**Hand-over after customer visit: slim robot vacuum**

The customer sells to people in small flats with hard floors. Dust gathers under beds, sofas and cupboards, where their present cleaners don't fit. They want a slim robot vacuum that cleans there unattended, and expect to sell 30,000 a year.

**Size and mass.** No higher than 36 mm. No more than 310 mm in either direction, counting everything that sticks out. Under 1 kg.

**Cleaning.** It must reach dust at least 15 mm beyond the side of its body, along skirting boards. It holds at least 40 ml of dust. One hand lifts the dust container out from above, with no more than 10 N and no tools. Whatever sweeps must come off by hand, because hair winds round it.

**Driving.** At least 0.15 m/s on hard floor. It keeps driving with one drive wheel over a 4 mm dip. It must stop at stairs, follow a wall on one side, and notice when it is under furniture so that it can stay there longer. When it touches furniture from the front it pushes with less than 2 N before it reacts.

**Power.** The box will say 7.4 V, 7 W and 1.5 hours a charge. It charges from the 12 V, 1 A adapter that they already stock, with a 3.5 × 1.35 mm barrel plug.

**Safety.** Suction and sweeping must stop when the dust container is out. Nothing may drive while it charges. People will lean on it: allow 50 N from a hand on top.

**Who makes it.** A moulder of household goods. Its toolroom accepts at most two side slides in a mould, and assembly is by hand, with screwdrivers.

The designer's answer:

**What 36 mm leaves**

Height decides almost everything, so I stack it first. Below, x runs from the body's centre to the tail and z up from the floor.

A brush roll is the usual pick-up. A 25 mm roll 1 mm off the floor, under a 2 mm cover and a 2 mm lid, leaves 6 mm for dust even at the full 36 mm. It also needs another motor within 7 W. On hard floors two side brushes can sweep dust to a suction slot, so I leave the roll out.

The blower can go behind the bin or under it. Behind, it pushes the battery and main board nearly 20 mm tailward. That fits in 310 mm, but gives a longer body to turn among chair legs. I put it under the back of the bin. The stack is 2 mm clearance, 2 floor, 14 blower, 2 squeezed foam, 10 shallow bin and 2 lid: 32 mm. The price is a bin that is deep only in front of and beside the blower.

Two 18650 cells in series give 7.4 V. Their bay's roof ends at z 24.8, so flat pouch cells would save height where none is needed. The battery lies right of the exhaust duct and the main board left of it. The body is 256 × 228 mm.

**Air and dust**

Dust enters an 8 × 49 mm throat and rises through a chimney whose lip, at z 21, keeps it from falling back. The chamber below that lip measures about 43 × 125 × 11.6 mm, or 62 ml. Chimney, blower and domes take 13, leaving about 49 ml. Air passes up through a flat filter, over to the shallow side and down into the fan.

The 44 mm impeller turns at 12,000 rpm, a tip speed of 27.6 m/s. The ideal pressure without flow is 1.2 × 27.6², about 0.9 kPa; I expect half, to be tested. It is glass-filled PBT, pressed, pegged and bonded on a brushless 4 W motor. Foam rings seal the bin at the throat and at the fan's eye.

Two sprung acetal latches hold the bin. Each presses with about 2.7 N when pushed back (0.35 N/mm × 7.6 mm). On 35° ramps with friction of 0.25, both together need about 6 N, plus the bin's weight.

**Wheels that follow the floor**

Each 26 mm wheel sits on an N20 gearmotor, in line with it inside an arm that swings on a 3 mm pin. A vertical slide would need guides beside the wheel, where hair collects. The arm needs one pin, 46.5 mm inboard of the wheel, and drops the wheel 5.5 mm in 6.8°.

The spring gives 3.0 N (0.21 N/mm × 14.1 mm) at 20 mm from the pin, so 1.3 N at the wheel and 1.1 N when dropped. That should stay below the lighter wheel's estimated 1.45 N, so that the arms rest on their upper stops and fix the ride height. The arm's own weight takes most of the gap: weigh the load there, and soften the spring if the arm leaves its stop.

A fixed roller at x −29.3 carries the front and must slide sideways in turns. I make its tyre of hard polyurethane for low grip. With 4.3 N on it and friction of 0.35, it resists with 1.5 N. Turning on the spot then takes 1.5 × 78.8 / 169 = 0.7 N at each drive wheel, or 9 mN m against 22 rated. At a friction of 0.7 the lighter wheel grips with 1.0 N, and a dropped one with 0.75 N.

**Brushes in the front corners**

The brush axes are 142 mm apart and the bristles reach 63 mm, which is 20 mm past the sides. One motor for both would need a train across the nose, through the place of the upward sensor. Each brush gets its own flat motor, 12.3 mm high, and three stages of 12 to 42 teeth: 6,900 rpm becomes 161. The rated 15 mN m gives 0.24 N at the tips; whether that is enough on rough tile is to be tested.

Gears are acetal, the two middle ones on steel pins, in a nylon case. The brush hub snaps on a slit square stub, with an estimated 15 N.

**A bumper that feels both corners**

The bumper moves 2.5 mm. A microswitch directly behind it has only 1.8 mm of travel and would be crushed. Two levers with arms of 40 and 16 mm turn the stroke into 1.0 mm, and the switch trips at 0.5, after 1.25 mm at the nose. The levers meet the bumper at y ±70, so a blow on one corner works the near switch. Springs and switches together push back with 1.0 N at rest and 1.3 N at full stroke, before friction.

**Eyes**

Three infrared pairs look down, at the nose and both sides. Each pair leans inward by 12°, so both eyes see the same spot of floor. The front pair is 79 mm ahead of the roller, which leaves 0.39 s at 0.2 m/s. A fourth pair looks right, at the wall. Two ultrasonic transducers look up through a stamped steel grille.

**Thirty thousand a year from simple moulds**

Nearly every plastic piece is injection moulded. Housings are ABS with 2 mm outer and 1.5 mm inner walls, generally drafted 0.6°, and 3° where mould halves shut on each other. Only the tub, the lid and the brush gear need two slides; the top shell needs one, for its vents. The brush hub's four tuft holes have to be drilled. Windows are polycarbonate. Drive tyres, blade and transducer sleeve are moulded rubber, foam and filter cloth are die-cut, and springs are coiled stainless wire. Motors, cells, switches, pins, screws and connectors are bought.

**Leads**

Leads run along both sides of the bin's bay, outside the air path, between moulded teeth. The wheel leads leave over the pivots, where they move least. On the main board each pin-out has its own kind of plug. The battery, sonar and button leads have loops, so that these units come away far enough to unplug.

Fan and brushes hang on a supply that is live only while the seated bin closes a switch. The controller senses the adapter and starts no drive on it.

**Building and servicing it**

Up to the top shell, everything drops into the chassis from above, apart from the cliff windows, rocker switch, roller, blade and inlet plate, which go in from below. Sensors, jack and the pieces from below come first, then wheel modules, switches, levers, brush gearboxes, blower, latches and main board. The top shell, with its sensor and button fitted, takes seven screws from below. Bumper, battery, bin and brushes follow. The battery sits behind one screw and the roller behind four.

**Check against the brief**

- Height: met, 32 of 36 mm.
- Outline: met, 276 × 268 mm over the bristles, of 310.
- Mass: met, 825 g of 1 kg.
- Side reach: met, 20 mm for 15.
- Dust: met, about 49 ml for 40.
- Bin removal: about 7 N calculated; to be tested.
- Sweeping parts off by hand: met, with no tools; the force is to be tested.
- Speed: met, 150 rpm × π × 26 mm = 0.20 m/s for 0.15; about 0.165 at the pack's lowest 6 V.
- 4 mm dip: met for travel, at 5.5 mm. The spring alone can't hold that side up, so the belly may rub on the floor; grip and drag have to be worked out for the heavier side, then tested.
- Stairs, wall and furniture overhead: to be tested.
- Push on furniture: 1.3 N calculated; to be tested with friction.
- 7.4 V: met, 2 × 3.7 V.
- 7 W: not shown, as all ratings with electronics make 8.9 W. Measure the working load, and slow the fan if it exceeds 7 W.
- 1.5 hours: met on nominal capacity. The pack holds 7.4 × 2.2 = 16.3 Wh, which is 2.3 h at 7 W, and 1.8 h with every motor at its rating (8.9 W with electronics).
- Adapter: met, 3.5 × 1.35 mm socket; charging takes 8.4 V × 0.8 A = 6.7 W, plus losses, of its 12 W.
- Bin and charging interlocks: provided; to be tested.
- 50 N on top: ribs pass it to the battery bay at the right rear, and teeth to the wheel hoods. The bin lid and the wheel stops have to be worked out; all to be tested.
- Hand assembly: mostly screws and snaps, but some pieces are glued, pressed or soldered; ask the moulder whether he can do that.

Some weak spots stay open. The brush hubs clear the floor by 0.9 mm and the belly by 2 mm, so door strips and rug edges can stop it; ask the customer how high theirs are. Nothing looks down at the tail, so it may only reverse over floor it has just crossed; the firmware must see to that. A blow square on the flank isn't sensed; that would take side switches. The dropped wheel has little grip to spare in a tight turn, and needs a grippier tyre if it slips.

design.py (build123d, millimetres) builds the pieces and their assembly, and ends with product, the parts list, where each made piece names the folder of its shop programs. Its other words: bodies: what moves as one, the first standing still; joins: how the copies of a body hold; joints: a tree, each at 0 in the pose drawn; stops: copies that meet at the end of a range; couples: gears, screws, belts and cables; followers: pushed along until they touch; rolls: how it runs on the floor; springs: their two ends; cables: drawn only; order: each copy with the way it comes from, and how far; show: about six seconds of the product at work; along: threaded on before the wire is fixed; bends: pressed aside as the other moves; yearly: how many are made in a year; spec: the ratings, loads, sizes and flows of such a product; turn: leaves its place by turning; aside: pushed off its place meanwhile; drives: what moves each axis; tools: tool points with their payload. Part 1 of 3:

FILE: design.py
"""Slim robot vacuum, 256 x 228 x 32. The nose points to -x; its left side, with the charging jack, is -y."""

import math
from functools import cache

from build123d import *


RIGHT, LEFT = SIDES = (1, -1)
DRAFT, PIN_DRAFT = 0.6, 0.7
SHUT_DRAFT = 3  # of the edges along which a mould's halves shut on each other
WALL, THIN = 2, 1.5  # outer and inner walls
WALL_R, THIN_R, ROOT_R = WALL / 2, THIN / 2, 0.5  # inside corners of these walls, and roots of ribs and bosses
GATE_ROOM = 0.6  # depth of the pockets that clear a neighbour's gate vestige
CUT = Mode.SUBTRACT

# Outline and heights
HALF_LENGTH, HALF_WIDTH, BOW_R, CORNER_R = 128, 114, 500, 48
BELLY, BEVEL_TOP, SEAM, CHANNEL, RIM, TOP = 2, 7.8, 9.5, 29, 30.8, 32
FLOOR, CEILING = BELLY + WALL, TOP - WALL
ROOT = FLOOR - 0.5  # ribs and bosses start inside the floor
BEVEL_WIDTH, SKIRT_LEAN, EDGE_R = 13, 3.3, 1.2
RIM_INSET, PANEL_INSET, PANEL_SLOPE = 9.6, 14.8, 50
SHOULDER_X, SHOULDER_SLANT = -53.3, 15  # where the full width ends, behind the bumper
PROW_INSET = 8.6  # the narrower front of the body, inside the bumper
TONGUE_INSET, ROOM_INSET, TONGUE_TOP = 2.3, 3.6, 11.3

# Thread-forming screws: pilot, clearance hole, boss
BIG_PILOT, BIG_CLEAR, BIG_BOSS = 2.05, 2.9, 5.4
SMALL_PILOT, SMALL_CLEAR, SMALL_BOSS = 1.6, 2.2, 4.4
SHELL_SCREWS = [(x, s * y) for x, y in ((-103, 52.3), (-14, 92.3), (80.5, 89)) for s in SIDES] + [(33.3, 19)]
SHELL_WELL_D = 6.4
SHELL_SEAT, TOWER_D, TOWER_DRAFT = 17, 9, 2.5  # deep wells keep the shell's bosses short
SLIM_BOSS, RELIEF = 4, 0.4  # bosses behind the glossy faces, and how far the skin is thinned at their root against sink

# Bumper
STROKE, CORNER_STROKE, FLOAT = 2.5, 3.3, 0.8  # straight back; one end alone, and the sideways swing of the nose then
BUMPER_END_X, BUMPER_FOOT, FLANGE_INSET, FLANGE_UNDER = -59, 4.6, 8.2, 29.4
BUMPER_WALL, BUMPER_RIM, BUMPER_CHEEK_X = 2.4, 1.8, -64  # at the foot and at the top; where the thicker ends begin
STRIP_FOOT, STRIP_INSETS = 3, (2, 7.3)
STRIP_SCREWS = [(x, s * y) for x, y in ((-120.5, 42), (-80.3, 108)) for s in SIDES]
COLLAR_D, COLLAR_SEAT, COLLAR_TOP = 6.4, 4.9, 6.9
BUMPER_RIB, POST_D, POST_TOP = 1, 4.6, 15.5  # the strip's posts meet the bumper's bosses half way
LIP_Z, LIP_INSET, LIP_END_X, RIB_INSET = (4.9, COLLAR_TOP), 3, -68, 6.5  # the chassis lip on which the bumper's ribs rest and slide
LEVER_X, LEVER_Y, LEVER_Z, LEVER_THICK = -96.5, 30, 12.2, 3  # the levers reach outward, to the corners
LEVER_ARM, LEVER_NOSE, LEVER_TIP_R, LEVER_BACK, LEVER_FINGER, LEVER_PEG = 40, 17.5, 1.5, 2, (4.5, 16), 30
LEVER_POST_D, LEVER_SPRING = 4, dict(wire=0.25, outer=4, active_coils=7, free_length=16, fitted_length=11)
SWITCH_SIZE, SWITCH_HOLES, SWITCH_FOOT, PLUNGER_OUT = (6.5, 12.8, 5.8), (4.7, 3.25), 8.8, 1.9  # subminiature microswitch
PLUNGER_TRAVEL = 1.8  # it switches after 0.5
BUMPER_SWITCHES = [(LEVER_X + LEVER_FINGER[0] + PLUNGER_OUT, s * (LEVER_Y + LEVER_FINGER[1])) for s in SIDES]

# Bin and its bay
LID_X, LID_LENGTH, LID_WIDTH, LID_R, LID_GAP = -12.5, 87, 138, 14, 0.3
DISH_R, DISH_DEPTH, DISH_INSET = 13, 5.2, 3.5
BAY_INSET, BAY_TOP, TUB_INSET = 2.5, 25.5, 4
TUB_LOW, TUB_HIGH, TUB_RIM, TUB_STEP_X, TUB_WALL = 8, 20, 28.6, -5, 1.4  # it holds 50 ml below the chimney's lip
DIVIDER_X, FILTER_SEAT, FRAME_THICK, CLOTH_THICK, CHIMNEY_TOP = TUB_STEP_X - TUB_WALL, 25, 1.5, 1, 21
FILTER_BARS, FILTER_TAB, FILTER_BEAD = [26 * k for k in range(-2, 3)], (39, 12, 14), 0.24  # the tab's y, length and width
SKIRT_PLAY, SKIRT_FOOT, SKIRT_GAP, LID_CHAMFER, LID_SEAL = 0.2, 24, 25, 0.4, 2  # the lid's skirt guides the bin into its bay
HOOK_WIDTH, HOOK_THICK, HOOK_FACE, HOOK_BITE = 8, 1, 65.2, 0.7
HOOK_TIP, HOOK_CATCH, HOOK_EYE, DENT_FOOT, DENT_Y = 17, 19, (4.4, 2.8), 11, 63.8
LATCH_X, LATCH_Z, LATCH_HEIGHT, LATCH_WIDTH, LATCH_NOSE = -21.5, 22.9, 5, 9, 3.6
LATCH_FRONT, LATCH_BACK, LATCH_LEGS, LATCH_RAIL = 2, 70.4, 10, 3.6
LUG_Y, LUG_Z, LATCH_BITE, LATCH_RAMP = 66.1, 21.2, 1, 35  # the bin lifts out with about 7 N
LATCH_SPRING = dict(wire=0.4, outer=4.4, active_coils=10, free_length=18, fitted_length=11.4)
BIN_SWITCH, BIN_SWITCH_PRESS, BIN_LEAD_X = (TUB_STEP_X + 0.4, -50), 1.4, 10
FOAM_THICK, FOAM_WEB = 3, 3  # soft polyurethane, 4 kPa; the bin squeezes it to 2

# Inlet and roller
SLOT_X, THROAT_X, SLOT_HALF, PLINTH_TOP = (-50, -39), (-49.5, -41.5), 24.5, 6
INLET_OUTLINE = [(-52.3, 38.5), (-48, 41.5), (-35.5, 41.5), (-25.7, 28.5)]
INLET_SCREWS = [(x, s * y) for x, y in ((-48, 31), (-31, 13.2)) for s in SIDES]
INLET_BOSS_TOP, INLET_GATE = 8.6, (-40, 40)
BLADE_X, BLADE_THICK, BLADE_HALF, BLADE_WING = -38.4, 1.4, 26, (4.3, 7)
BLADE_LIP, BLADE_KNEE, BLADE_EDGE, BLADE_TRAIL = 0.9, 3, 0.5, 25  # a thin lip trails from the knee; its edge skims the floor and carries no weight
ROLLER_X, ROLLER_D, ROLLER_WIDTH, ROLLER_HUB_D, ROLLER_PIN = -29.3, 10, 8, 6, (2, 20)
ROLLER_WELL, ROLLER_WELL_TOP = (5.5, 4.6), 12

# Wheels and their arms; an arm's origin is the middle of its pivot
AXLE_X, TRACK, WHEEL_D, WHEEL_WIDTH, WHEEL_DROP = 49.5, 169, 26, 15, 5.5
AXLE_Z = WHEEL_D / 2
TYRE_BASE_D, RIM_D, TYRE_LUGS, RIM_KEYS, HUB_BOSS_TOP = 24, 20.4, 12, 6, 10
PIVOT_Y, PIVOT_PIN = 38, (3, 28)
WHEEL_Y = TRACK / 2 - PIVOT_Y
DROP_ANGLE = round(math.degrees(math.asin(WHEEL_DROP / WHEEL_Y)), 1)
ARM_HALF, ARM_Y, ARM_COVER_HEIGHT = 10.5, (-4.8, 38.3), 7
ARM_SCREWS = [(s * x, y) for x, y in ((10.2, 29), (7.4, 7)) for s in SIDES]
ARM_SEAT, GEARMOTOR_Y = 2, 36.7
ARM_LEAD_Y, ARM_LEAD_Z, ARM_NOTCH = -11.2, 3, (2.8, 4.6)  # the lead leaves over the pivot, through notches in cover and hood
OPENING_HALF, WELL_HALF, WELL_Y, ARCH_Y = 10.9, 14.8, (-6.2, 56.6), 37.5
HOOD_LOW, HOOD_HIGH, HOOD_SCREWS = 8.6, 14.1, [(-8, -12), (8, -12), (0, 62.4)]
ARM_SPRING_Y, ARM_SPRING = 20, dict(wire=0.45, outer=7, active_coils=6, free_length=21.2, fitted_length=7.1)  # 1.3 N at the wheel, just under its load

# Side brushes; a gearbox's origin is on the brush axis at floor level
BRUSH_X, BRUSH_Y, BRUSH_REACH, BRUSH_ANGLES = -84.5, 71, 63, {RIGHT: 21, LEFT: 76}
HUB_D, HUB_FLAT_D, HUB_Z, HUB_DIMPLE_D = 29, 20, (0.9, 3.8, 7), 8
RECESS_D, RECESS_MOUTH_D, RECESS_TOP = 32.6, 40, 8
TUFTS, TUFT_D, TUFT_ROOT, TUFT_SLOPE, TUFT_SPREAD = 4, 2.2, (7, 3.5), 11, 10
STUB_FLATS, STUB_END, SPINDLE_D, SLEEVE_D = 4, 2.4, 6, 9
STUB_SLIT, PIMPLE, PIMPLE_TIP, PIMPLE_FLANK = (1.4, 13.4), 0.33, 0.7, 28  # a brush goes on and off with about 15 N
CATCH_HOLE_D, CATCH_HOLE_DEPTH = 1.8, 5.6
MODULE, PINION_TEETH, WHEEL_TEETH, SHIFT, BACKLASH = 0.5, 12, 42, 0.2, 0.045
STAGE, CENTRES = WHEEL_TEETH / PINION_TEETH, MODULE * (PINION_TEETH + WHEEL_TEETH) / 2
GEAR_FACE, GEAR_STEP, GEAR_PIN, PIN_FEET = 2.2, 2.6, (2, 10), (15.6, 17.6)
CASE_Z, CASE_R, CASE_SKEW = (16.6, 18.1, 26.2), 12.9, 17  # underside, floor, rim
GEAR_Z = [CASE_Z[1] + 0.4 + k * GEAR_STEP for k in range(3)]
CASE_EARS, CASE_SCREWS = [(20, 16.5), (20, -16.5)], [(-14, 0), (50.8, 0)]
JOURNAL_GATE_D, GEAR_GATE_R = 1.6, 2.6  # the gate on the brush gear's journal; how far off its axis a compound gear is gated
BRUSH_MOTOR, BRUSH_MOTOR_SCREWS = (24.4, 12.3), [(3 * CENTRES, s * 8) for s in SIDES]  # RF-300 motor

# Blower
FAN_X, FAN_Y, IMPELLER_D, BLADES, EYE_D = 10, -2, 44, 11, 26
SCROLL_R, SCROLL_ANGLES, SCROLL_FLOOR, SCROLL_TOP = (23.5, 30.5), (12, 302), 5.7, 16.5
DUCT_Y, DUCT_END, PLENUM_HALF = (-16, 3), 114, 38
FAN_SCREWS, FAN_LEAD_ANGLE, TUNNEL_WIDTH = [(3, 28.8), (2, -36), (60, 7.2)], -28, 2.2
PLUG_WINDOW, GUARD_BARS, GUARD_WIDTH = (10.4, 4.8), 6, 1.2
BELL_D, BELL_TOP, FAN_MOTOR_PCD, BELL_HOLES = 18, 7.5, 12, [(4.6, 120 * k) for k in range(3)]
COVER_TOP = SCROLL_TOP + THIN

# Rear vents
VENT_COLUMNS, VENT_PITCH, VENT_SIZE, VENT_ROWS = 4, 18, (15, 2.6), (14, 19.2, 24.4)

# Battery: two 18650 cells
DOOR_X, DOOR_Y, DOOR_SCREW, DOOR_TAB_R, DOOR_SEAT = (67.4, 108), (6.8, 83.3), (112.4, 45), 5.2, 4.6
DOOR_NAIL = 3  # the recess runs on behind the tab
DOOR_HOOKS, DOOR_LEDGE, BATTERY_ROOF = (20, 70), 1.2, 23.3
CELL_D, CELL_PITCH, CELL_LENGTH, PACK_LENGTH = 18.4, 18.5, 65, 68
PACK_AT = (sum(DOOR_X) / 2, DOOR_Y[1] - DOOR_LEDGE - 0.5, (FLOOR + BATTERY_ROOF) / 2)
PACK_END, PACK_LEAD_X, PACK_LEAD_Z = PACK_AT[1] - PACK_LENGTH, 13, 20.5
CONNECTOR = (14.3, 5.75, 9.9)  # mated 3-way wire-to-wire pair, XH type
CONNECTOR_AT = (PACK_AT[0], PACK_END - 0.2 - CONNECTOR[1] / 2, FLOOR + CONNECTOR[2] / 2)

# Sensors, controls and boards
BOARD = 1.6
CLIFFS, CLIFF_WINDOW, CLIFF_TOP = [(-108, 0, 90), (13, 95.4, 0), (13, -95.4, 180)], (16, 9.4, 1.2), 11
SENSOR_BOARD, SENSOR_HOLES, SENSOR_EYES = (26, 10), 10.2, 3.2
EYE_FLANGE, CLIFF_TOE = 3.8, 12  # the two eyes of a cliff sensor lean toward each other, so that both look at the same spot of floor
PORT_X, WALL_WINDOW, WALL_BOARD_Y = -37.5, (16, 9), 103
JACK_FACE, JACK_AT, JACK_BODY, JACK_NOSE = (15, 13.5), (1.2, 7.8), (7, 7, 11), (5.6, 1.5)
PORT_DEPTH, PORT_FLANGE = 3, (1.5, 1.2)  # skirt inserts: depth of the face; reach and thickness of the flange
ROCKER_AT, ROCKER_RECESS, ROCKER_CUTOUT, ROCKER_SEAT = (-14, -103.8), (17, 12.6), (13.6, 8.6), 10  # KCD11 rocker
BOOT_LIP, ROCKER_PANEL = 0.4, 1.7  # the boot's lip as the bezel squeezes it; lip and panel together
GRILLE_X, GRILLE, GRILLE_R, GRILLE_THICK = -92.6, (26.6, 58.4), 4.5, 0.5
GRILLE_HOLE_D, GRILLE_PITCH, GRILLE_GRID, GRILLE_OPENING = 1.3, (2.1, 1.85), (9, 27), (20, 50.6)
SONAR_Y, SONAR_D, SONAR_HEIGHT, SONAR_FOOT = 11.7, 16, 12, 19.3
SONAR_BOARD, SONAR_SCREW_Y = (22, 66), 29
BUTTON_X, BUTTON, BUTTON_R = 56.2, (19.4, 24.4), 4.5
BUTTON_TRAVEL, BUTTON_PLAY = 0.25, 0.35  # the play over the cap's flange keeps it from holding the key down
FLANGE_TOP = CEILING - BUTTON_PLAY
GLOW_INSET, GLOW_WIDTH, GLOW_DEPTH = 1.9, 1.4, 1.4
LAMP_Y = BUTTON[1] / 2 - GLOW_INSET - GLOW_WIDTH / 2
BUTTON_BOARD, BUTTON_SCREW_Y, BUTTON_BOARD_TOP, TACT_HEIGHT = (20, 42), 17.5, 22.2, 4.3
MAIN_X, MAIN_Y, MAIN_Z, MAIN_HOLE_INSET = (67.5, 111.5), (-84.5, -19), 9.5, 3.3
MAIN_SCREWS = [(x, y) for x in (MAIN_X[0] + MAIN_HOLE_INSET, MAIN_X[1] - MAIN_HOLE_INSET) for y in (MAIN_Y[0] + MAIN_HOLE_INSET, MAIN_Y[1] - MAIN_HOLE_INSET)]
XH, PH, ZH = 2.5, 2, 1.5  # pitch of the JST XH, PH and ZH plugs
SOCKET_BODY = {XH: (4.9, 5.75, 7, 9.8), PH: (3.9, 4.5, 6, 8), ZH: (3, 3.5, 4.5, 5.6)}  # length beyond the pins, depth, height, height with the plug
FRONT_ROW, REAR_ROW, INNER_ROW, OUTER_ROW = MAIN_X[0] + 4, MAIN_X[1] - 3.4, MAIN_Y[1] - 4, MAIN_Y[0] + 3.4
SOCKETS = {  # on the main board: pitch, ways, x, y, turn; only leads that bear a swap share a kind of plug
    "right bumper": (ZH, 2, 78.5, INNER_ROW, 0), "fan": (PH, 4, 88.5, INNER_ROW, 0), "button": (ZH, 5, 100.25, INNER_ROW, 0),
    "right wheel": (PH, 2, FRONT_ROW, -30, 90), "right brush": (ZH, 3, FRONT_ROW, -38.5, 90), "left wheel": (PH, 2, FRONT_ROW, -47, 90),
    "left brush": (ZH, 3, FRONT_ROW, -55.5, 270), "rocker": (XH, 2, FRONT_ROW, -64, 90), "jack": (PH, 3, FRONT_ROW, -73.5, 90),
    "right cliff": (ZH, 4, REAR_ROW, -31, 90), "wall": (ZH, 4, REAR_ROW, -41.4, 90), "front cliff": (ZH, 4, REAR_ROW, -51.8, 90),
    "left cliff": (ZH, 4, REAR_ROW, -62.2, 90), "sonar": (ZH, 6, REAR_ROW, -72.6, 90),
    "battery": (XH, 3, 80, OUTER_ROW + 0.5, 0), "left bumper": (ZH, 2, 93, OUTER_ROW, 0), "bin": (ZH, 2, 100, OUTER_ROW, 0),
}
SENSOR_PADS, SONAR_SOCKET, BUTTON_PADS = (0, -3.2), (7.5, 0), (7.8, -6)  # where the leads meet the small boards

# Lanes of the leads, between moulded teeth
TOOTH, LANE_PITCH = (4, 1.2), 3.8
LANES_X = [38.3 + k * LANE_PITCH for k in range(2)]  # behind the bay, from right to left
LANES_Y = [-64.6 - k * LANE_PITCH for k in range(3)]  # over the left hood, to the main board
BAY_FRONT, SIDE_LANE, CLIFF_LANE = LID_X - LID_LENGTH / 2 + BAY_INSET - THIN - 1.6, 84.7, -9

# Places of the modules
ARM_AT = {s: Location((AXLE_X, s * PIVOT_Y, AXLE_Z), (0, 0, 90 - 90 * s)) for s in SIDES}
GEARBOX_AT = {s: Location((BRUSH_X, s * BRUSH_Y, 0), (0, 0, s * CASE_SKEW)) for s in SIDES}
BRUSH_AXES = [(BRUSH_X, s * BRUSH_Y) for s in SIDES]
FAN_AXIS = [(FAN_X, FAN_Y)]
CENTRE = [(0, 0)]


# Sketches and features that the pieces share

def tan(degrees):
    return math.tan(math.radians(degrees))


def polar(r, degrees, x=0, y=0):
    return x + r * math.cos(math.radians(degrees)), y + r * math.sin(math.radians(degrees))


def spot(place, x, y, z=0):
    """A point of a placed module, in the product's frame."""
    return tuple((place * Pos(x, y, z)).position)


def rect(x0, x1, y0, y1, r=0):
    with BuildSketch() as s:
        with Locations(((x0 + x1) / 2, (y0 + y1) / 2)):
            Rectangle(abs(x1 - x0), abs(y1 - y0))
        if r:
            fillet(s.vertices(), r)
    return s.sketch


def pad(x, y, length, width, r=0):
    return rect(x - length / 2, x + length / 2, y - width / 2, y + width / 2, r)


def discs(points, d):
    with BuildSketch() as s:
        with Locations(*[p[:2] for p in points]):
            Circle(d / 2)
    return s.sketch


def slot(a, b, width):
    with BuildSketch() as s:
        with Locations(((a[0] + b[0]) / 2, (a[1] + b[1]) / 2)):
            SlotCenterToCenter(math.dist(a, b), width, rotation=math.degrees(math.atan2(b[1] - a[1], b[0] - a[0])))
    return s.sketch


def poly(points, r=0):
    with BuildSketch() as s:
        Polygon(*points, align=None)
        if r:
            fillet(s.vertices(), r)
    return s.sketch


def union(sketches):
    return Sketch() + list(sketches)


def around(sketch, count, first=0):
    return union(Rot(0, 0, first + 360 * k / count) * sketch for k in range(count))


def symmetric(points):
    """A half outline and its image across the centre line."""
    return points + [(x, -y) for x, y in reversed(points)]


def drafted(sketch, z0, z1, draft=DRAFT):
    """The solids of a sketch that is true at z0 and narrows by the draft on its way to z1."""
    solids = [Solid.extrude(Pos(0, 0, z0) * face, (0, 0, z1 - z0)) for face in sketch.faces()]
    if draft:
        neutral = Plane((0, 0, z0), z_dir=(0, 0, z1 - z0))
        solids = [s.draft([f for f in s.faces() if abs(f.normal_at().Z) < 0.5], neutral, draft) for s in solids]
    return Part(solids)


def pull(sketch, z0, z1, draft=DRAFT, mode=Mode.ADD):
    """Drafted extrusion."""
    add(drafted(sketch, z0, z1, draft), mode=mode)


def block(sketch, z0, z1, mode=Mode.ADD):
    """Straight extrusion."""
    extrude(Pos(0, 0, z0) * sketch, amount=z1 - z0, dir=(0, 0, 1), mode=mode)


def along_x(sketch, x0, x1, mode=Mode.ADD):
    """Extrudes a sketch drawn in (y, z)."""
    extrude(Plane.YZ.offset(x0) * sketch, amount=x1 - x0, dir=(1, 0, 0), mode=mode)


def along_y(sketch, y0, y1, mode=Mode.ADD):
    """Extrudes a sketch drawn in (x, z)."""
    extrude(Plane.XZ.offset(-y0) * sketch, amount=y1 - y0, dir=(0, 1, 0), mode=mode)


def turned(profile, axes=CENTRE, mode=Mode.ADD):
    """Revolves a profile of (r, z) about each upright axis."""
    solid = Solid.revolve((Plane.XZ * poly(profile)).face(), 360, Axis.Z)
    add([Pos(x, y) * solid for x, y in axes], mode=mode)


def level(part, z):
    """The edges of a piece that lie at this height."""
    return part.edges().filter_by(lambda e: all(abs(e.position_at(t).Z - z) < 1e-4 for t in (0, 0.5, 1)))


def inside_corners(part, z):
    return level(part, z).filter_by(Edge.is_interior)


def room(sketch, z0, z1, draft=DRAFT, r=THIN_R):
    """The solids of a drafted pocket whose floor, at z1, meets its walls in a radius."""
    return Part([s.fillet(r, level(s, z1)) for s in drafted(sketch, z0, z1, draft).solids()])


def rooted(features, z, r=ROOT_R):
    """Walls, ribs or bosses with a radius where they stand on the face at z."""
    floor = drafted(plan(-10), z, z + math.copysign(WALL, z - features.center().Z), 0)
    with BuildPart() as p:
        add([floor, features])
        fillet(inside_corners(p, z), r)
        add(floor, mode=CUT)
    return p.part


def pilots(points, d, mouth, bottom):
    """Pilot holes for thread-forming screws, with their lead-in."""
    lead, r = math.copysign(0.3, bottom - mouth), d / 2 + 0.04
    turned([(0, mouth), (r + 0.3, mouth), (r, mouth + lead), (r - abs(bottom - mouth) * tan(PIN_DRAFT), bottom), (0, bottom)], [p[:2] for p in points], CUT)


def bosses(points, d, pilot, foot, top, bottom, draft=1):
    pull(discs(points, d), top, foot, -draft)
    pilots(points, pilot, top, bottom)


# Outlines

@cache
def plan(inset=0, shift=0):
    """The rounded square: bowed nose and tail, straight sides; shift moves it toward the tail."""
    cy, r = HALF_WIDTH - CORNER_R, CORNER_R - inset
    turn = math.degrees(math.asin(cy / (BOW_R - CORNER_R)))
    cx = polar(BOW_R - CORNER_R, turn, HALF_LENGTH - BOW_R)[0]
    (ax, ay), (bx, by) = polar(r, turn, cx, cy), polar(r, 45, cx, cy)
    with BuildSketch() as s:
        with BuildLine():
            for i in SIDES:
                ThreePointArc((i * ax, ay), (i * (HALF_LENGTH - inset), 0), (i * ax, -ay))
                Line((-cx, i * (cy + r)), (cx, i * (cy + r)))
                for j in SIDES:
                    ThreePointArc((i * ax, j * ay), (i * bx, j * by), (i * cx, j * (cy + r)))
        make_face()
    return Pos(shift, 0) * s.sketch


def beyond(x, way):
    """All that lies behind (1) or ahead of (-1) the slanted ends that meet the sides at x."""
    slant = tan(SHOULDER_SLANT)
    return poly(symmetric([(x - 20 * slant, HALF_WIDTH - 20), (x + 10 * slant, HALF_WIDTH + 10), (way * 150, HALF_WIDTH + 10)]))


def prow(inset=0):
    return plan(PROW_INSET + inset, STROKE) & rect(-150, SHOULDER_X + 10, -150, 150)


def stern(inset=0):
    return plan(inset) & beyond(SHOULDER_X + inset, 1)


def hull(inset=0):
    return prow(inset) + stern(inset)


def lid(inset=0):
    return pad(LID_X, 0, LID_LENGTH - 2 * inset, LID_WIDTH - 2 * inset, LID_R - inset)


def battery_bay(grow=0):
    return rect(DOOR_X[0] - grow, DOOR_X[1] + grow, DOOR_Y[0] - grow, DOOR_Y[1] + grow, 2 + grow)


def door(grow=0):
    x, y = DOOR_SCREW
    return battery_bay(grow) + slot((x - 10, y), (x, y), 2 * (DOOR_TAB_R + grow))


def tab_recess(grow):
    x, y = DOOR_SCREW
    return slot((x, y), (x + DOOR_NAIL, y), 2 * (DOOR_TAB_R + grow))


def inlet(grow=0):
    with BuildSketch() as s:
        add(poly(symmetric(INLET_OUTLINE), 2))
        if grow:
            offset(amount=grow)
    return s.sketch


def blade(front=0, back=0):
    """The blade's line with its two swept wings, grown to the front and the back."""
    line = symmetric([(BLADE_X, BLADE_HALF), (BLADE_X - BLADE_WING[0], BLADE_HALF + BLADE_WING[1] + front)][::-1])
    return poly([(x - front, y) for x, y in line] + [(x + BLADE_THICK + back, y + math.copysign(0.5, y)) for x, y in reversed(line)])


@cache
def scroll(grow=0):
    """The volute, three tangent arcs that widen from the tongue, and its duct to the tail."""
    (r0, r1), (a0, a1) = SCROLL_R, SCROLL_ANGLES
    at = lambda f: polar(r0 + (r1 - r0) * f + grow, a0 + (a1 - a0) * f, FAN_X, FAN_Y)
    left, right, end = DUCT_Y[0] - grow, DUCT_Y[1] + grow, DUCT_END + max(grow - THIN, 0)
    with BuildSketch() as s:
        with BuildLine():
            arc = ThreePointArc(at(0), at(1 / 6), at(1 / 3))
            for f in (2 / 3, 1):
                arc = TangentArc(arc @ 1, at(f), tangent=arc % 1)
            knee = arc @ 1 + (arc % 1) * ((left - (arc @ 1).Y) / (arc % 1).Y)
            Polyline(arc @ 1, knee, (end, left), (end, DUCT_Y[1] - 1), at(0))
        make_face()
        add(rect(FAN_X, end, left, right))
    return s.sketch


def well(grow=0):
    return rect(-WELL_HALF - grow, WELL_HALF + grow, WELL_Y[0] - grow, WELL_Y[1] + grow, 1 + grow)


def at_arms(sketch):
    return union(Pos(0, 0, -AXLE_Z) * ARM_AT[s] * sketch for s in SIDES)


def at_cliffs(sketch):
    return union(Location((x, y, 0), (0, 0, turn)) * sketch for x, y, turn in CLIFFS)


def cliff_window(grow=0):
    half = (CLIFF_WINDOW[0] - CLIFF_WINDOW[1]) / 2
    return slot((-half, 0), (half, 0), CLIFF_WINDOW[1] + 2 * grow)


def button(inset=0):
    return pad(0, 0, BUTTON[0] - 2 * inset, BUTTON[1] - 2 * inset, BUTTON_R - inset)


def plenum_wall():
    return rect(DUCT_END - THIN, 140, -PLENUM_HALF, PLENUM_HALF, 3) - rect(DUCT_END, 141, THIN - PLENUM_HALF, PLENUM_HALF - THIN, 3 - THIN)


def lever_gaps():
    return union(pad(LEVER_X - LEVER_NOSE + 4, s * (LEVER_TIP_Y + 0.5), 12, 8) for s in SIDES)


def comb(x, y):
    """Teeth on both sides of the lanes behind the bay, seen from a module at x."""
    return union(pad(LANES_X[0] - x + (k - 0.5) * LANE_PITCH, y, *TOOTH[::-1]) for k in range(len(LANES_X) + 1))


def saddles():
    return union(rect(s * OPENING_HALF, s * (OPENING_HALF + THIN), -3.5, 3.5) for s in SIDES)


def switch_holes(x, y):
    return [(x + SWITCH_HOLES[0], y + s * SWITCH_HOLES[1]) for s in SIDES]


CLIFF_SCREWS = [polar(s * SENSOR_HOLES, turn, x, y) for x, y, turn in CLIFFS for s in SIDES]
SWITCH_SCREWS = [p for at in (*BUMPER_SWITCHES, BIN_SWITCH) for p in switch_holes(*at)]
LEVER_PIVOTS = [(LEVER_X, s * LEVER_Y) for s in SIDES]
BEVEL_ANGLE = math.degrees(math.atan(BEVEL_WIDTH / (BEVEL_TOP - BELLY)))
LEVER_FOOT, LEVER_TOP = LEVER_Z - LEVER_THICK / 2, LEVER_Z + LEVER_THICK / 2
LEVER_SPRING_X, LEVER_SPRING_Y, LEVER_TIP_Y = LEVER_X + LEVER_BACK, LEVER_Y + LEVER_PEG, LEVER_Y + LEVER_ARM
BUTTON_SCREWS, SONAR_SCREWS = [(BUTTON_X, s * BUTTON_SCREW_Y) for s in SIDES], [(GRILLE_X, s * SONAR_SCREW_Y) for s in SIDES]
LATCH_END = LATCH_BACK + LATCH_SPRING["fitted_length"]
BAY_SIDE = LID_WIDTH / 2 - BAY_INSET + THIN
PORT_Y = HALF_WIDTH - PORT_DEPTH - PORT_FLANGE[1]
JACK_X, JACK_Z, JACK_Y = PORT_X + JACK_AT[0], SEAM + JACK_AT[1], 2 - HALF_WIDTH
WALL_BOARD_Z = SEAM + WALL_WINDOW[1] / 2
PIMPLE_Z = TUFT_ROOT[1] + (TUFT_ROOT[0] - STUB_FLATS / 2) * tan(TUFT_SLOPE)


# Chassis

@cache
def belly():
    """The bevelled underside, solid."""
    with BuildPart() as p:
        pull(plan(), BEVEL_TOP, BELLY, BEVEL_ANGLE)
        block(plan(), BEVEL_TOP, TOP)
    return p.part


@cache
def chassis_room():
    with BuildPart() as p:
        knee = FLOOR + (BEVEL_WIDTH + 0.5 - 3) / tan(BEVEL_ANGLE)
        pull(plan(3), knee, FLOOR, BEVEL_ANGLE)
        block(plan(3), knee, TOP)
        pull(hull(ROOM_INSET - 0.2), TOP, BELLY, DRAFT, Mode.INTERSECT)
    return p.part


def chassis_tray():
    """Floor, bevel, rim with its tongue, and the lip for the bumper."""
    with BuildPart() as p:
        add(belly())
        block(plan(-1), SEAM, TOP, CUT)
        ahead = beyond(SHOULDER_X, -1) - prow()
        block(ahead, LIP_Z[1], SEAM, CUT)
        pull(ahead, LIP_Z[1], 0, -1, CUT)
        right, left = (Pos(0, s * FLOAT) * plan(LIP_INSET, STROKE) for s in SIDES)
        block(right & left & rect(-150, LIP_END_X, -150, 150), *LIP_Z)
        block(hull(TONGUE_INSET), SEAM, TONGUE_TOP)
        add(chassis_room(), mode=CUT)
    return p.part


def bay_ring(foot):
    return rooted(drafted(lid(BAY_INSET - THIN) - lid(BAY_INSET), BAY_TOP, foot, -DRAFT), foot, THIN_R)


def bay_walls():
    """Bin bay, open where the blower passes, with the latch pockets"""
    with BuildPart() as p:
        add(bay_ring(FLOOR))
        pull(scroll(THIN + 0.3), FLOOR, TOP, -DRAFT, CUT)
        for s in SIDES:
            pocket = rect(LATCH_X - LATCH_WIDTH / 2 - 0.25, LATCH_X + LATCH_WIDTH / 2 + 0.25, s * (BAY_SIDE - 2), s * LATCH_END)
            tower = rect(LATCH_X - LATCH_WIDTH / 2 - 1.5, LATCH_X + LATCH_WIDTH / 2 + 1.5, s * (BAY_SIDE - 0.7), s * (LATCH_END + 1.3))
            add(rooted(drafted(tower - pocket, BAY_TOP, FLOOR, -DRAFT), FLOOR))
            rails = [pad(LATCH_X + k * LATCH_RAIL, s * (BAY_SIDE + LATCH_END) / 2, 2.4, LATCH_END - BAY_SIDE + 1) for k in SIDES]
            add(rooted(drafted(union(rails), LATCH_Z - LATCH_HEIGHT / 2 - 0.05, FLOOR, -DRAFT), FLOOR))
            pull(pad(LATCH_X, s * (BAY_SIDE - 0.7), LATCH_NOSE + 0.5, 3), LATCH_Z - LATCH_HEIGHT / 2 - 0.2, TOP, -DRAFT, CUT)
        pull(pad(BIN_LEAD_X, 0.7 - BAY_SIDE, 3, 3), SWITCH_FOOT, TOP, -DRAFT, CUT)
    return p.part


def inlet_plinth():
    """Plinth over the inlet plate, and the roller's well"""
    with BuildPart() as p:
        block(inlet(1.8), ROOT, PLINTH_TOP)
        block(pad(ROLLER_X, 0, 5, ROLLER_PIN[1] + 3, 1), ROOT, TUB_LOW - 0.4)
        block(discs(INLET_SCREWS, SMALL_BOSS), ROOT, INLET_BOSS_TOP)
        pull(pad(ROLLER_X, 0, 2 * (ROLLER_WELL[0] + THIN), 2 * (ROLLER_WELL[1] + THIN), 2), ROOT, ROLLER_WELL_TOP)
    return p.part


def brush_mounds():
    """Mounds over the brush hubs, and the pads under the brush motors"""
    with BuildPart() as p:
        turned([(0, ROOT), (RECESS_MOUTH_D / 2 + 1.5, ROOT), (RECESS_D / 2 + WALL, 5.4), (RECESS_D / 2 + WALL - 0.1, RECESS_TOP + WALL), (0, RECESS_TOP + WALL)], BRUSH_AXES)
        block(discs([spot(GEARBOX_AT[s], 3 * CENTRES, 0) for s in SIDES], 16), ROOT, CASE_Z[0] - BRUSH_MOTOR[1])
    return p.part


def wheel_wells():
    """Wheel wells with the saddles of the pivot pins"""
    with BuildPart() as p:
        add(rooted(drafted(at_arms(well(THIN)), ROOT, AXLE_Z), FLOOR, THIN_R))
        add(room(at_arms(well(0.1)), AXLE_Z, FLOOR), mode=CUT)
        pull(at_arms(saddles()), FLOOR, AXLE_Z)
    return p.part


def chassis_boxes():
    """Battery bay, exhaust plenum, cliff sensor pockets, rocker box and screw towers"""
    with BuildPart() as p:
        block(door(1.6), ROOT, FLOOR + 1.8)
        pull(battery_bay(THIN - DOOR_LEDGE + 0.2), ROOT, BATTERY_ROOF + THIN)
        block(tab_recess(1.6), ROOT, DOOR_SEAT + 3)
        pull(plenum_wall() & plan(ROOM_INSET - 0.5), COVER_TOP, ROOT, -DRAFT)
        pull(scroll(THIN + 0.2) & rect(DUCT_END - 4, DUCT_END + 1, -30, 30), FLOOR, TOP, -DRAFT, CUT)
        block(at_cliffs(cliff_window(1.5)), ROOT, FLOOR + 0.8)
        pull(at_cliffs(cliff_window(0.5)) + pad(CLIFFS[0][0] - CLIFF_WINDOW[1] / 2, 0, 3, CLIFF_WINDOW[0]), ROOT, CLIFF_TOP - 1.5)
        block(at_cliffs(rect(-0.6, 0.6, -2, 3.5)), CLIFF_TOP - 2, CLIFF_TOP - 0.1)  # keeps the emitter's light from its neighbour
        pull(pad(*ROCKER_AT, ROCKER_RECESS[0] + 3, ROCKER_RECESS[1] + 2.8, 1.5), ROOT, ROCKER_SEAT + ROCKER_PANEL)
        add(rooted(drafted(discs(SHELL_SCREWS, TOWER_D), ROOT, SHELL_SEAT + WALL, TOWER_DRAFT), FLOOR))
        x, y = SHELL_SCREWS[4]  # this tower is tied to the battery bay
        pull(rect(x - 0.7, x + 0.7, DOOR_Y[1], y), SHELL_SEAT + 1, ROOT, -DRAFT)
    return p.part


def lever_seats():
    """Posts of the bumper levers, the ribs on which their ends slide, and the pockets of their springs"""
    with BuildPart() as p:
        pull(discs(LEVER_PIVOTS, LEVER_POST_D + 1.6), ROOT, LEVER_FOOT - 0.1)
        block(discs(LEVER_PIVOTS, LEVER_POST_D), ROOT, LEVER_TOP + 0.2)
        seat, d = LEVER_SPRING_X + LEVER_SPRING["fitted_length"], LEVER_SPRING["outer"]
        for y in (LEVER_SPRING_Y, -LEVER_SPRING_Y):
            pull(rect(seat - 4.5, seat + 1.3, y - d / 2 - 1.5, y + d / 2 + 1.5) - rect(seat - 5, seat, y - d / 2 - 0.2, y + d / 2 + 0.2), LEVER_Z + d / 2, ROOT, -DRAFT)
        block(union(pad(LEVER_X + 1.5, s * (LEVER_TIP_Y - 3), 8, 1.2) for s in SIDES), RECESS_TOP + 1, LEVER_FOOT - 0.1)
        pilots(LEVER_PIVOTS, SMALL_PILOT, LEVER_TOP + 0.2, FLOOR + 1)
    return p.part


def port_guides():
    """Stops behind the jack and the wall window, and the guides of the wall sensor's board"""
    with BuildPart() as p:
        for s, width in ((RIGHT, WALL_WINDOW[0]), (LEFT, JACK_FACE[0])):
            pull(union(pad(PORT_X + k * (width / 2 + 1), s * (PORT_Y - 2.6), 1.5, 5) for k in SIDES), SEAM + 7, ROOT, -DRAFT)
        back = JACK_Y + JACK_BODY[2] + 0.1
        pull(pad(JACK_X, back + 3.2, 9, 6.4) - pad(JACK_X, back + 4.4, 6.4, 6), JACK_Z - 1, ROOT, -DRAFT)
        guides = union(pad(PORT_X + k * SENSOR_BOARD[0] / 2, WALL_BOARD_Y - BOARD / 2, 3, BOARD + 3) for k in SIDES)
        pull(guides + pad(PORT_X, (WALL_BOARD_Y + PORT_Y) / 2, 1.2, PORT_Y - WALL_BOARD_Y - 0.6), WALL_BOARD_Z + 3, ROOT, -DRAFT)
        pull(pad(PORT_X, WALL_BOARD_Y - BOARD / 2, SENSOR_BOARD[0] + 0.2, BOARD + 0.2), WALL_BOARD_Z - SENSOR_BOARD[1] / 2, TOP, -DRAFT, CUT)
    return p.part


def lead_guides():
    """Teeth that keep the leads against the bay and off the screw towers"""
    half = LANE_PITCH / 2
    with BuildPart() as p:
        pull(union([pad(BAY_FRONT - half, y, *TOOTH[::-1]) for y in (52, -36, -52)] + [pad(-82, CLIFF_LANE + s * half, *TOOTH) for s in SIDES]), 16, ROOT, -DRAFT)
        pull(union(pad(x, s * (SIDE_LANE + k * half), *TOOTH) for s in SIDES for x, k in ((LATCH_X, 1), (-5, 1), (-5, -1))), 22, ROOT, -DRAFT)
    return p.part


def chassis_bosses():
    """Screw bosses and floor ribs"""
    with BuildPart() as p:
        block(union([rect(-90, -54.5, y - 0.6, y + 0.6) for y in (-14, 14)] + [rect(-90, -88.8, -14, 14)]), ROOT, FLOOR + 2)
        block(union([rect(MAIN_X[0], MAIN_X[1] + 3, y - 0.6, y + 0.6) for y in (-68, -52, -36)] + [rect(x - 0.6, x + 0.6, MAIN_Y[0], MAIN_Y[1]) for x in (82, 97)]), ROOT, FLOOR + 2.5)
        block(union(rect(LATCH_X, LID_X + LID_LENGTH / 2 - 2, y - 0.6, y + 0.6) for y in (-58, -42, 42, 58)), ROOT, FLOOR + 2.5)
        bosses([spot(ARM_AT[s], *at) for s in SIDES for at in HOOD_SCREWS], BIG_BOSS, BIG_PILOT, ROOT, AXLE_Z, FLOOR)
        bosses([spot(GEARBOX_AT[s], *at) for s in SIDES for at in CASE_EARS], BIG_BOSS, BIG_PILOT, ROOT, CASE_Z[0], FLOOR)
        bosses(FAN_SCREWS, SMALL_BOSS - 0.4, SMALL_PILOT, ROOT, SCROLL_TOP - THIN, FLOOR)
        bosses(MAIN_SCREWS, SMALL_BOSS, SMALL_PILOT, ROOT, MAIN_Z, FLOOR + 0.5)
        bosses(CLIFF_SCREWS, SMALL_BOSS, SMALL_PILOT, ROOT, CLIFF_TOP, FLOOR)
        bosses(SWITCH_SCREWS, SMALL_BOSS, SMALL_PILOT, ROOT, SWITCH_FOOT, FLOOR - 0.4)
        pull(discs([DOOR_SCREW], BIG_BOSS), DOOR_SEAT + 8.5, DOOR_SEAT + 2, -DRAFT)
    return p.part


def chassis_fittings():
    """Everything that stands on the floor."""
    with BuildPart() as p:
        add([bay_walls(), inlet_plinth(), brush_mounds(), wheel_wells(), chassis_boxes(), lever_seats(), port_guides(), lead_guides(), chassis_bosses()])
        add(Pos(0, 0, 0.8) * belly(), mode=Mode.INTERSECT)
    return p.part


@cache
def chassis_pockets():
    """The recesses of the underside, as solids."""
    with BuildPart() as p:
        turned([(0, 0), (RECESS_MOUTH_D / 2, 0), (RECESS_MOUTH_D / 2, BELLY), (RECESS_D / 2, HUB_Z[1]), (RECESS_D / 2 - 0.1, RECESS_TOP), (0, RECESS_TOP)], BRUSH_AXES)
        fillet(level(p, HUB_Z[1]), 3)
        pull(discs(SHELL_SCREWS, SHELL_WELL_D), BELLY, SHELL_SEAT, TOWER_DRAFT)
        block(at_cliffs(cliff_window(0.05)), 0, BELLY + CLIFF_WINDOW[2])
        pull(pad(*ROCKER_AT, *ROCKER_RECESS, 0.6), ROCKER_SEAT + BOOT_LIP, 0, -DRAFT)
        # inlet: recess for the plate, mouth, groove for the blade's head, pilot holes, roller well and the slots of its pin
        forks = union(rect(ROLLER_X - 2.8, ROLLER_X + 2.8, s * ROLLER_WELL[1], s * 7.2) for s in SIDES)
        block(inlet(0.2) - forks - rect(-60, SLOT_X[0], 0.2 - SLOT_HALF, SLOT_HALF - 0.2), 0, FLOOR)
        prongs = union(rect(ROLLER_X + s * (ROLLER_PIN[0] / 2 + 0.03), ROLLER_X + s * 2.8, BELLY + 0.4, FLOOR + 2, 0.7) for s in SIDES)
        for s in SIDES:
            along_y(rect(ROLLER_X - 2.8, ROLLER_X + 2.8, 0, FLOOR) - prongs, s * ROLLER_WELL[1], s * 7.2)
        along_y(poly([(SLOT_X[0], 0), (BLADE_X, 0), (BLADE_X, FLOOR), (SLOT_X[1], FLOOR), (THROAT_X[1], PLINTH_TOP), (THROAT_X[0], PLINTH_TOP), (SLOT_X[0], FLOOR)]), -SLOT_HALF, SLOT_HALF)
        block(blade(0.05, 1.1), FLOOR, FLOOR + 1)
        block(pad(*INLET_GATE, 5, 5) & inlet(0.2), FLOOR, FLOOR + GATE_ROOM)
        pull(discs(INLET_SCREWS, SMALL_PILOT + 0.06), FLOOR, INLET_BOSS_TOP, PIN_DRAFT)
        pull(pad(ROLLER_X, 0, 2 * ROLLER_WELL[0], 2 * ROLLER_WELL[1], 0.5), FLOOR, ROLLER_WELL_TOP - 1.4)
        block(pad(ROLLER_X, 0, 2 * ROLLER_WELL[0], 2 * ROLLER_WELL[1], 0.5), 0, FLOOR)
        along_y(slot((ROLLER_X, 1.5), (ROLLER_X, ROLLER_D / 2), ROLLER_PIN[0] + 0.06), -ROLLER_PIN[1] / 2 - 0.2, ROLLER_PIN[1] / 2 + 0.2)
        # battery bay; three fins under its roof stop the pack and keep its connector in a niche
        block(door(0.2), 0, FLOOR)
        block(tab_recess(0.2) - rect(*DOOR_X, 0, 100), 0, DOOR_SEAT + 1.4)
        add(room(battery_bay(-DOOR_LEDGE), FLOOR, BATTERY_ROOF, 0.5, ROOT_R))
        (x, y, z), (length, thick, height) = CONNECTOR_AT, CONNECTOR
        pull(pad(x, y, length + 0.5, thick + 0.5), FLOOR, FLOOR + height + 0.2, 0.5)
        for k, tip in ((-1, z + 2.5), (0, FLOOR + height + 0.2), (1, z + 2.5)):
            fin = x + k * (length / 2 + 0.9)
            pull(rect(fin - 0.6, fin + 0.6, 0, PACK_END - 0.2), tip, BATTERY_ROOF + 1, -0.5, CUT)
    return p.part


def battery_slots():
    """Slots through the battery bay's wall, for the door's hooks and for the lead with its plug"""
    with BuildPart() as p:
        pull(union(rect(DOOR_X[0] - 1.2, DOOR_X[0] + DOOR_LEDGE + 1, y - 4.3, y + 4.3) for y in DOOR_HOOKS), FLOOR, TOP, -SHUT_DRAFT)
        pull(pad(PACK_AT[0] - PACK_LEAD_X - 1.2, DOOR_Y[0] + 1, PLUG_WINDOW[0], 5), COVER_TOP - 1, TOP, -SHUT_DRAFT)
    return p.part


def make_chassis():
    with BuildPart() as p:
        add(chassis_tray())
        add(chassis_fittings())
        add(chassis_pockets(), mode=CUT)
        add(battery_slots(), mode=CUT)
        # openings for wheels and arms, and the seats of the pivot pins
        block(at_arms(rect(-OPENING_HALF, OPENING_HALF, WELL_Y[0] + 0.1, ARCH_Y + 1, 0.8) + rect(0.1 - WELL_HALF, WELL_HALF - 0.1, ARCH_Y, WELL_Y[1] - 0.1, 1)), 0, FLOOR + THIN_R, CUT)
        along_x(discs([(s * PIVOT_Y, AXLE_Z) for s in SIDES], PIVOT_PIN[0] + 0.04), AXLE_X - WELL_HALF + 0.3, AXLE_X + WELL_HALF - 0.3, CUT)
        # two chambers behind each cliff window
        pull(at_cliffs(cliff_window(-1.3) - pad(0, 0, 1.2, 20)), BELLY + CLIFF_WINDOW[2], CLIFF_TOP, -DRAFT, CUT)
        # holes
        block(discs(BRUSH_AXES, SLEEVE_D + 0.1), RECESS_TOP, RECESS_TOP + WALL, CUT)
        block(discs(SHELL_SCREWS, SMALL_CLEAR), SHELL_SEAT, SHELL_SEAT + WALL, CUT)
        block(discs([DOOR_SCREW], BIG_PILOT), DOOR_SEAT, DOOR_SEAT + 9, CUT)
        block(pad(*ROCKER_AT, *ROCKER_CUTOUT), ROCKER_SEAT, ROCKER_SEAT + ROCKER_PANEL, CUT)
        # slots for the bumper's collars: those at the sides guide it, and the wide ones at the nose stop it but let it yaw
        nose, side, r = STRIP_SCREWS[:2], STRIP_SCREWS[2:], COLLAR_D / 2 + 0.2
        ways = [rect(x - 14, x + STROKE + COLLAR_D / 2, y - FLOAT - r, y + FLOAT + r, r) for x, y in nose] + [slot((x, y), (x + CORNER_STROKE - 0.2, y), 2 * r) for x, y in side]
        block(union(ways), LIP_Z[1], SEAM, CUT)
        pull(union(ways), LIP_Z[1], 0, -DRAFT, CUT)
        # gaps in the tongue for the levers, the jack surround and the wall window
        gaps = [rect(PORT_X - w / 2 - PORT_FLANGE[0] - 0.1, PORT_X + w / 2 + PORT_FLANGE[0] + 0.1, s * PORT_Y, s * HALF_WIDTH) for s, w in ((RIGHT, WALL_WINDOW[0]), (LEFT, JACK_FACE[0]))]
        block(lever_gaps() + gaps, SEAM, TONGUE_TOP, CUT)
    return p.part


# Top shell

def dish_balls(grow=0):
    r = (DISH_R ** 2 + DISH_DEPTH ** 2) / (2 * DISH_DEPTH)
    return [Pos(LID_X + s * (LID_LENGTH / 2 - DISH_INSET), 0, TOP - DISH_DEPTH + r) * Rot(0, 90, 0) * Rot(0, 0, 180) * Solid.make_sphere(r + grow) for s in SIDES]


def shell_nose():
    """The narrower front, its top edge rounded so that the bumper's flange rides over it."""
    with BuildPart() as p:
        pull(prow(), SEAM, CHANNEL, 1)
        fillet(level(p, CHANNEL), 0.5)
    return p.part


@cache
def shell_skin():
    """Skirt, rim, channel and raised panel, solid."""
    with BuildPart() as p:
        pull(plan(), SEAM, RIM, SKIRT_LEAN)
        pull(beyond(SHOULDER_X, 1), SEAM, RIM, 1, Mode.INTERSECT)
        shoulders = p.edges().filter_by(lambda e: e.center().X < SHOULDER_X + 1 and abs(e.center().Y) > HALF_WIDTH - 2 and e.length > 15)
        fillet(level(p, RIM).filter_by(lambda e: abs(e.center().Y) > HALF_WIDTH - 15 or e.center().X > 0) + shoulders, EDGE_R)
        pull(plan(RIM_INSET), CHANNEL, TOP, -30, CUT)
        add(shell_nose())
        rim = plan(RIM_INSET - 2).face()
        fillet(level(p, RIM).filter_by(lambda e: rim.is_inside(e.position_at(0.5) - Vector(0, 0, RIM))), 0.8)
        pull(plan(PANEL_INSET), CHANNEL, TOP, PANEL_SLOPE)
        fillet(level(p, TOP), 3)
        fillet(level(p, CHANNEL).filter_by(lambda e: plan(PANEL_INSET - 0.5).face().is_inside(e.position_at(0.5) - Vector(0, 0, CHANNEL))), 1.5)
    return p.part


@cache
def shell_room():
    under = CHANNEL - WALL
    with BuildPart() as p:
        pull(plan(WALL), SEAM, RIM - WALL, SKIRT_LEAN)
        pull(beyond(SHOULDER_X + WALL, 1), SEAM, RIM, 1, Mode.INTERSECT)
        shoulders = p.edges().filter_by(lambda e: e.center().X < SHOULDER_X + WALL + 1 and abs(e.center().Y) > HALF_WIDTH - WALL - 2 and e.length > 15)
        fillet(level(p, RIM - WALL).filter_by(lambda e: abs(e.center().Y) > HALF_WIDTH - 15 or e.center().X > 0) + shoulders, ROOT_R)  # no more, or the rim would sink
        pull(plan(RIM_INSET - 1), under, RIM, -30, CUT)
        add(room(prow(WALL), SEAM, under, 1, ROOT_R))
        add(room(plan(PANEL_INSET + 0.9), under, CEILING, PANEL_SLOPE, WALL_R))
        r = SLIM_BOSS / 2
        turned([(0, under + 1), (r + 1.4, under + 1), (r + 1.2, CEILING - 0.1), (r + 0.5, CEILING + RELIEF), (0, CEILING + RELIEF)], SHELL_SCREWS + BUTTON_SCREWS)
    return p.part

@cache
def shell_recesses():
    """What is sunk into the top: lid seat and bin opening with its lead-in, finger dishes, grille seat, button opening."""
    with BuildPart() as p:
        block(lid(-LID_GAP), CEILING, TOP + 1)
        pull(lid(BAY_INSET), BAY_TOP + 0.2, CEILING, -DRAFT)
        pull(lid(BAY_INSET - 0.9), CEILING, CEILING - 1.8, 30)
        add(dish_balls())
        block(pad(GRILLE_X, 0, GRILLE[0] + 0.2, GRILLE[1] + 0.2, GRILLE_R + 0.1), TOP - GRILLE_THICK, TOP + 1)
        block(pad(GRILLE_X, 0, *GRILLE_OPENING, 2), CEILING, TOP)
        block(Pos(BUTTON_X, 0) * button(-0.2), CEILING, TOP + 1)
    return p.part


def port_face(width, height, r):
    """A notch or insert in the skirt, square below and rounded above, in (x, z)."""
    return rect(-width / 2, width / 2, -2 * r, height, r) & rect(-width, width, 0, 2 * height)


def shell_notches():
    with BuildPart() as p:
        along_y(Pos(PORT_X, SEAM) * port_face(WALL_WINDOW[0] + 0.2, WALL_WINDOW[1] + 0.1, 3) + flare(WALL_WINDOW[0], WALL_WINDOW[1] - 3), PORT_Y, HALF_WIDTH + 1)
        along_y(Pos(PORT_X, SEAM) * port_face(JACK_FACE[0] + 0.2, JACK_FACE[1] + 0.1, 0.5) + flare(JACK_FACE[0], JACK_FACE[1] - 0.5), -HALF_WIDTH - 1, -PORT_Y)
        pull(lever_gaps(), SEAM, LEVER_TOP + 0.5, SHUT_DRAFT)
    return p.part


def flare(width, height):
    """The draft of a notch's sides."""
    top, foot = width / 2 + 0.1, width / 2 + 0.1 + (height + 0.1) * tan(DRAFT)
    return poly([(PORT_X - foot, SEAM), (PORT_X + foot, SEAM), (PORT_X + top, SEAM + height + 0.1), (PORT_X - top, SEAM + height + 0.1)])


def shell_fittings():
    """Collar of the bay, bosses and ribs under the top"""
    root = CEILING + 0.5
    with BuildPart() as p:
        add(dish_balls(WALL))
        block(lid(-DISH_R), 0, BAY_TOP + 0.2, CUT)
        block(lid(-WALL - LID_GAP), CEILING - WALL, root)
        block(lid(BAY_INSET - THIN), BAY_TOP + 0.2, root - 2)
        ribs = union(rect(LATCH_X + k * LATCH_RAIL - 0.55, LATCH_X + k * LATCH_RAIL + 0.55, s * (BAY_SIDE - 0.5), s * LATCH_END) for s in SIDES for k in SIDES)
        pull(ribs, BAY_TOP + 0.1, root, -0.5)  # they guide the latches from above
        for points, tip in ((SHELL_SCREWS, SHELL_SEAT + WALL), (BUTTON_SCREWS, BUTTON_BOARD_TOP), (SONAR_SCREWS, SONAR_FOOT)):
            bosses(points, SLIM_BOSS, SMALL_PILOT, root, tip, root, 0.5)
        plenum = drafted(plenum_wall() & plan(1.8), COVER_TOP + 0.05, root, -DRAFT)
        channel = drafted(plan(RIM_INSET) - plan(PANEL_INSET + 0.4), COVER_TOP, root, 0)
        add([plenum, rooted(plenum, CHANNEL - WALL, THIN_R) & channel])
        pull(pad(PORT_X, WALL_BOARD_Y - BOARD / 2, 1.2, 5), WALL_BOARD_Z + SENSOR_BOARD[1] / 2 + 0.1, root, -DRAFT)
        pull(pad(DUCT_END - THIN / 2, 8 - PLENUM_HALF, 4, 6), COVER_TOP, BATTERY_ROOF, DRAFT, CUT)  # lets the buzzer's sound out, and cooling air in
        block(union(rect(-104, -76, y - 0.6, y + 0.6) for y in (-40, 40)), CEILING - 2, root)
        # ribs that carry a hand's weight to the battery bay
        pull(union(rect(70, DUCT_END - 1, y - 0.55, y + 0.55) for y in (25, 55)), BATTERY_ROOF + THIN + 0.1, root, -DRAFT)
        add(Pos(0, 0, -0.8) * shell_skin(), mode=Mode.INTERSECT)
    return p.part


def vents():
    return union(slot((y - (VENT_SIZE[0] - VENT_SIZE[1]) / 2, z), (y + (VENT_SIZE[0] - VENT_SIZE[1]) / 2, z), VENT_SIZE[1])
                 for y in [(k - (VENT_COLUMNS - 1) / 2) * VENT_PITCH for k in range(VENT_COLUMNS)] for z in VENT_ROWS)


def make_top_shell():
    with BuildPart() as p:
        add(shell_skin())
        add(shell_room(), mode=CUT)
        add(shell_fittings())
        add(shell_recesses(), mode=CUT)
        add(shell_notches(), mode=CUT)
        along_x(vents(), HALF_LENGTH - 8, HALF_LENGTH + 1, CUT)
    return p.part


# Bumper

@cache
def bumper_room():
    """The hollow under the flange, which is thinner where it passes over the shell; at both ends the wall leans in as its outside does"""
    under, half = RIM - BUMPER_RIM, HALF_WIDTH - BUMPER_WALL
    with BuildPart() as p:
        add(room(plan(BUMPER_WALL), BUMPER_FOOT, under, 1.5, ROOT_R))
        pull(rect(-150, BUMPER_CHEEK_X, -150, 150), BUMPER_FOOT, RIM, 1, Mode.INTERSECT)
        add(room(rect(BUMPER_CHEEK_X - 4, 0, -half, half), BUMPER_FOOT, under, SHUT_DRAFT, ROOT_R))
        pull(plan(FLANGE_INSET - 0.4), under, FLANGE_UNDER, SHUT_DRAFT)
    return p.part


def make_bumper():
    ends, under = beyond(BUMPER_END_X, -1), RIM - BUMPER_RIM
    pusher = LEVER_X - LEVER_NOSE - LEVER_TIP_R - (LEVER_TOP - COLLAR_TOP) * tan(0.5)
    with BuildPart() as p:
        pull(plan(), BUMPER_FOOT, RIM, SKIRT_LEAN - 0.3)
        pull(ends, BUMPER_FOOT, RIM, 1, Mode.INTERSECT)
        corners = p.edges().filter_by(lambda e: abs(e.center().Y) > HALF_WIDTH - 2 and e.length > 20 and BUMPER_FOOT + 1 < e.center().Z < RIM - 1 and e.center().X > BUMPER_END_X - 2)
        fillet(level(p, RIM).filter_by(lambda e: abs(e.center().Y) > HALF_WIDTH - 15 or e.center().X < BUMPER_END_X - 20) + corners, EDGE_R)
        add(bumper_room(), mode=CUT)
        block(plan(FLANGE_INSET, STROKE), FLANGE_UNDER, RIM, CUT)
        fillet(level(p, RIM).filter_by(lambda e: plan(4).face().is_inside(e.position_at(0.5) - Vector(0, 0, RIM))), 0.5)
        # ribs that ride on the chassis lip, pushers for the levers, bosses with their webs
        ribs = [pad(-120, 0, 20, BUMPER_RIB)] + [slot((-90, s * 81), (-112, s * 103), BUMPER_RIB) for s in SIDES] + [pad(LIP_END_X - 4.6, s * 110, BUMPER_RIB, 10) for s in SIDES]
        webs = [pad(pusher - 8, s * LEVER_TIP_Y, 15, BUMPER_RIB) + rect(pusher - BUMPER_RIB, pusher, s * (LEVER_TIP_Y - 2.2), s * (LEVER_TIP_Y + 3.2)) for s in SIDES]
        webs += [pad(x - 5, y, 10, BUMPER_RIB) for x, y in STRIP_SCREWS[:2]] + [pad(x, y + math.copysign(5, y), BUMPER_RIB, 10) for x, y in STRIP_SCREWS[2:]]
        pull(((union(ribs) - plan(RIB_INSET, 1)) + union(webs)) & plan(2.1), COLLAR_TOP, under + 0.3, -0.5)
        pull(discs(STRIP_SCREWS, POST_D + 0.2), COLLAR_TOP, POST_TOP, 0.5, CUT)
        bosses(STRIP_SCREWS, SLIM_BOSS, SMALL_PILOT, under + 0.3, POST_TOP, under + RELIEF, 0.5)
    return p.part


def make_bumper_strip():
    with BuildPart() as p:
        block((plan(STRIP_INSETS[0]) - plan(STRIP_INSETS[1])) & beyond(BUMPER_END_X, -1), STRIP_FOOT, BUMPER_FOOT)
        block(discs(STRIP_SCREWS, COLLAR_D), STRIP_FOOT, BUMPER_FOOT)
        pull(discs(STRIP_SCREWS, COLLAR_D), BUMPER_FOOT, COLLAR_TOP)
        pull(discs(STRIP_SCREWS, POST_D), COLLAR_TOP, POST_TOP, 0.5)
        # forward stops, behind the ends of the chassis lip
        block(union(rect(LIP_END_X, LIP_END_X + 2.4, s * (HALF_WIDTH - RIB_INSET), s * (HALF_WIDTH - LIP_INSET), 0.3) for s in SIDES), BUMPER_FOOT, LIP_Z[1])
        block(discs(STRIP_SCREWS, 4.2), STRIP_FOOT, COLLAR_SEAT, CUT)
        pull(discs(STRIP_SCREWS, SMALL_CLEAR), COLLAR_SEAT, POST_TOP, -0.5, CUT)
    return p.part


def make_bumper_lever():
    """The same lever serves both sides, turned over"""
    with BuildPart() as p:
        arm = rect(LEVER_BACK - 3, LEVER_BACK, -LEVER_ARM - LEVER_TIP_R - 0.5, 0, 0.4) + slot((0, -LEVER_ARM), (-LEVER_NOSE, -LEVER_ARM), 2 * LEVER_TIP_R)
        finger = slot((1, -LEVER_FINGER[1]), (LEVER_FINGER[0] - 1, -LEVER_FINGER[1]), 2)
        for s in SIDES:
            block(arm + finger + discs(CENTRE, LEVER_POST_D + 3), 0, s * LEVER_THICK / 2)
        block(discs(CENTRE, LEVER_POST_D + 0.25), -LEVER_THICK, LEVER_THICK, CUT)
        along_x(discs([(-LEVER_PEG, 0)], 2.8), LEVER_BACK, LEVER_BACK + 2.5)
    return p.part
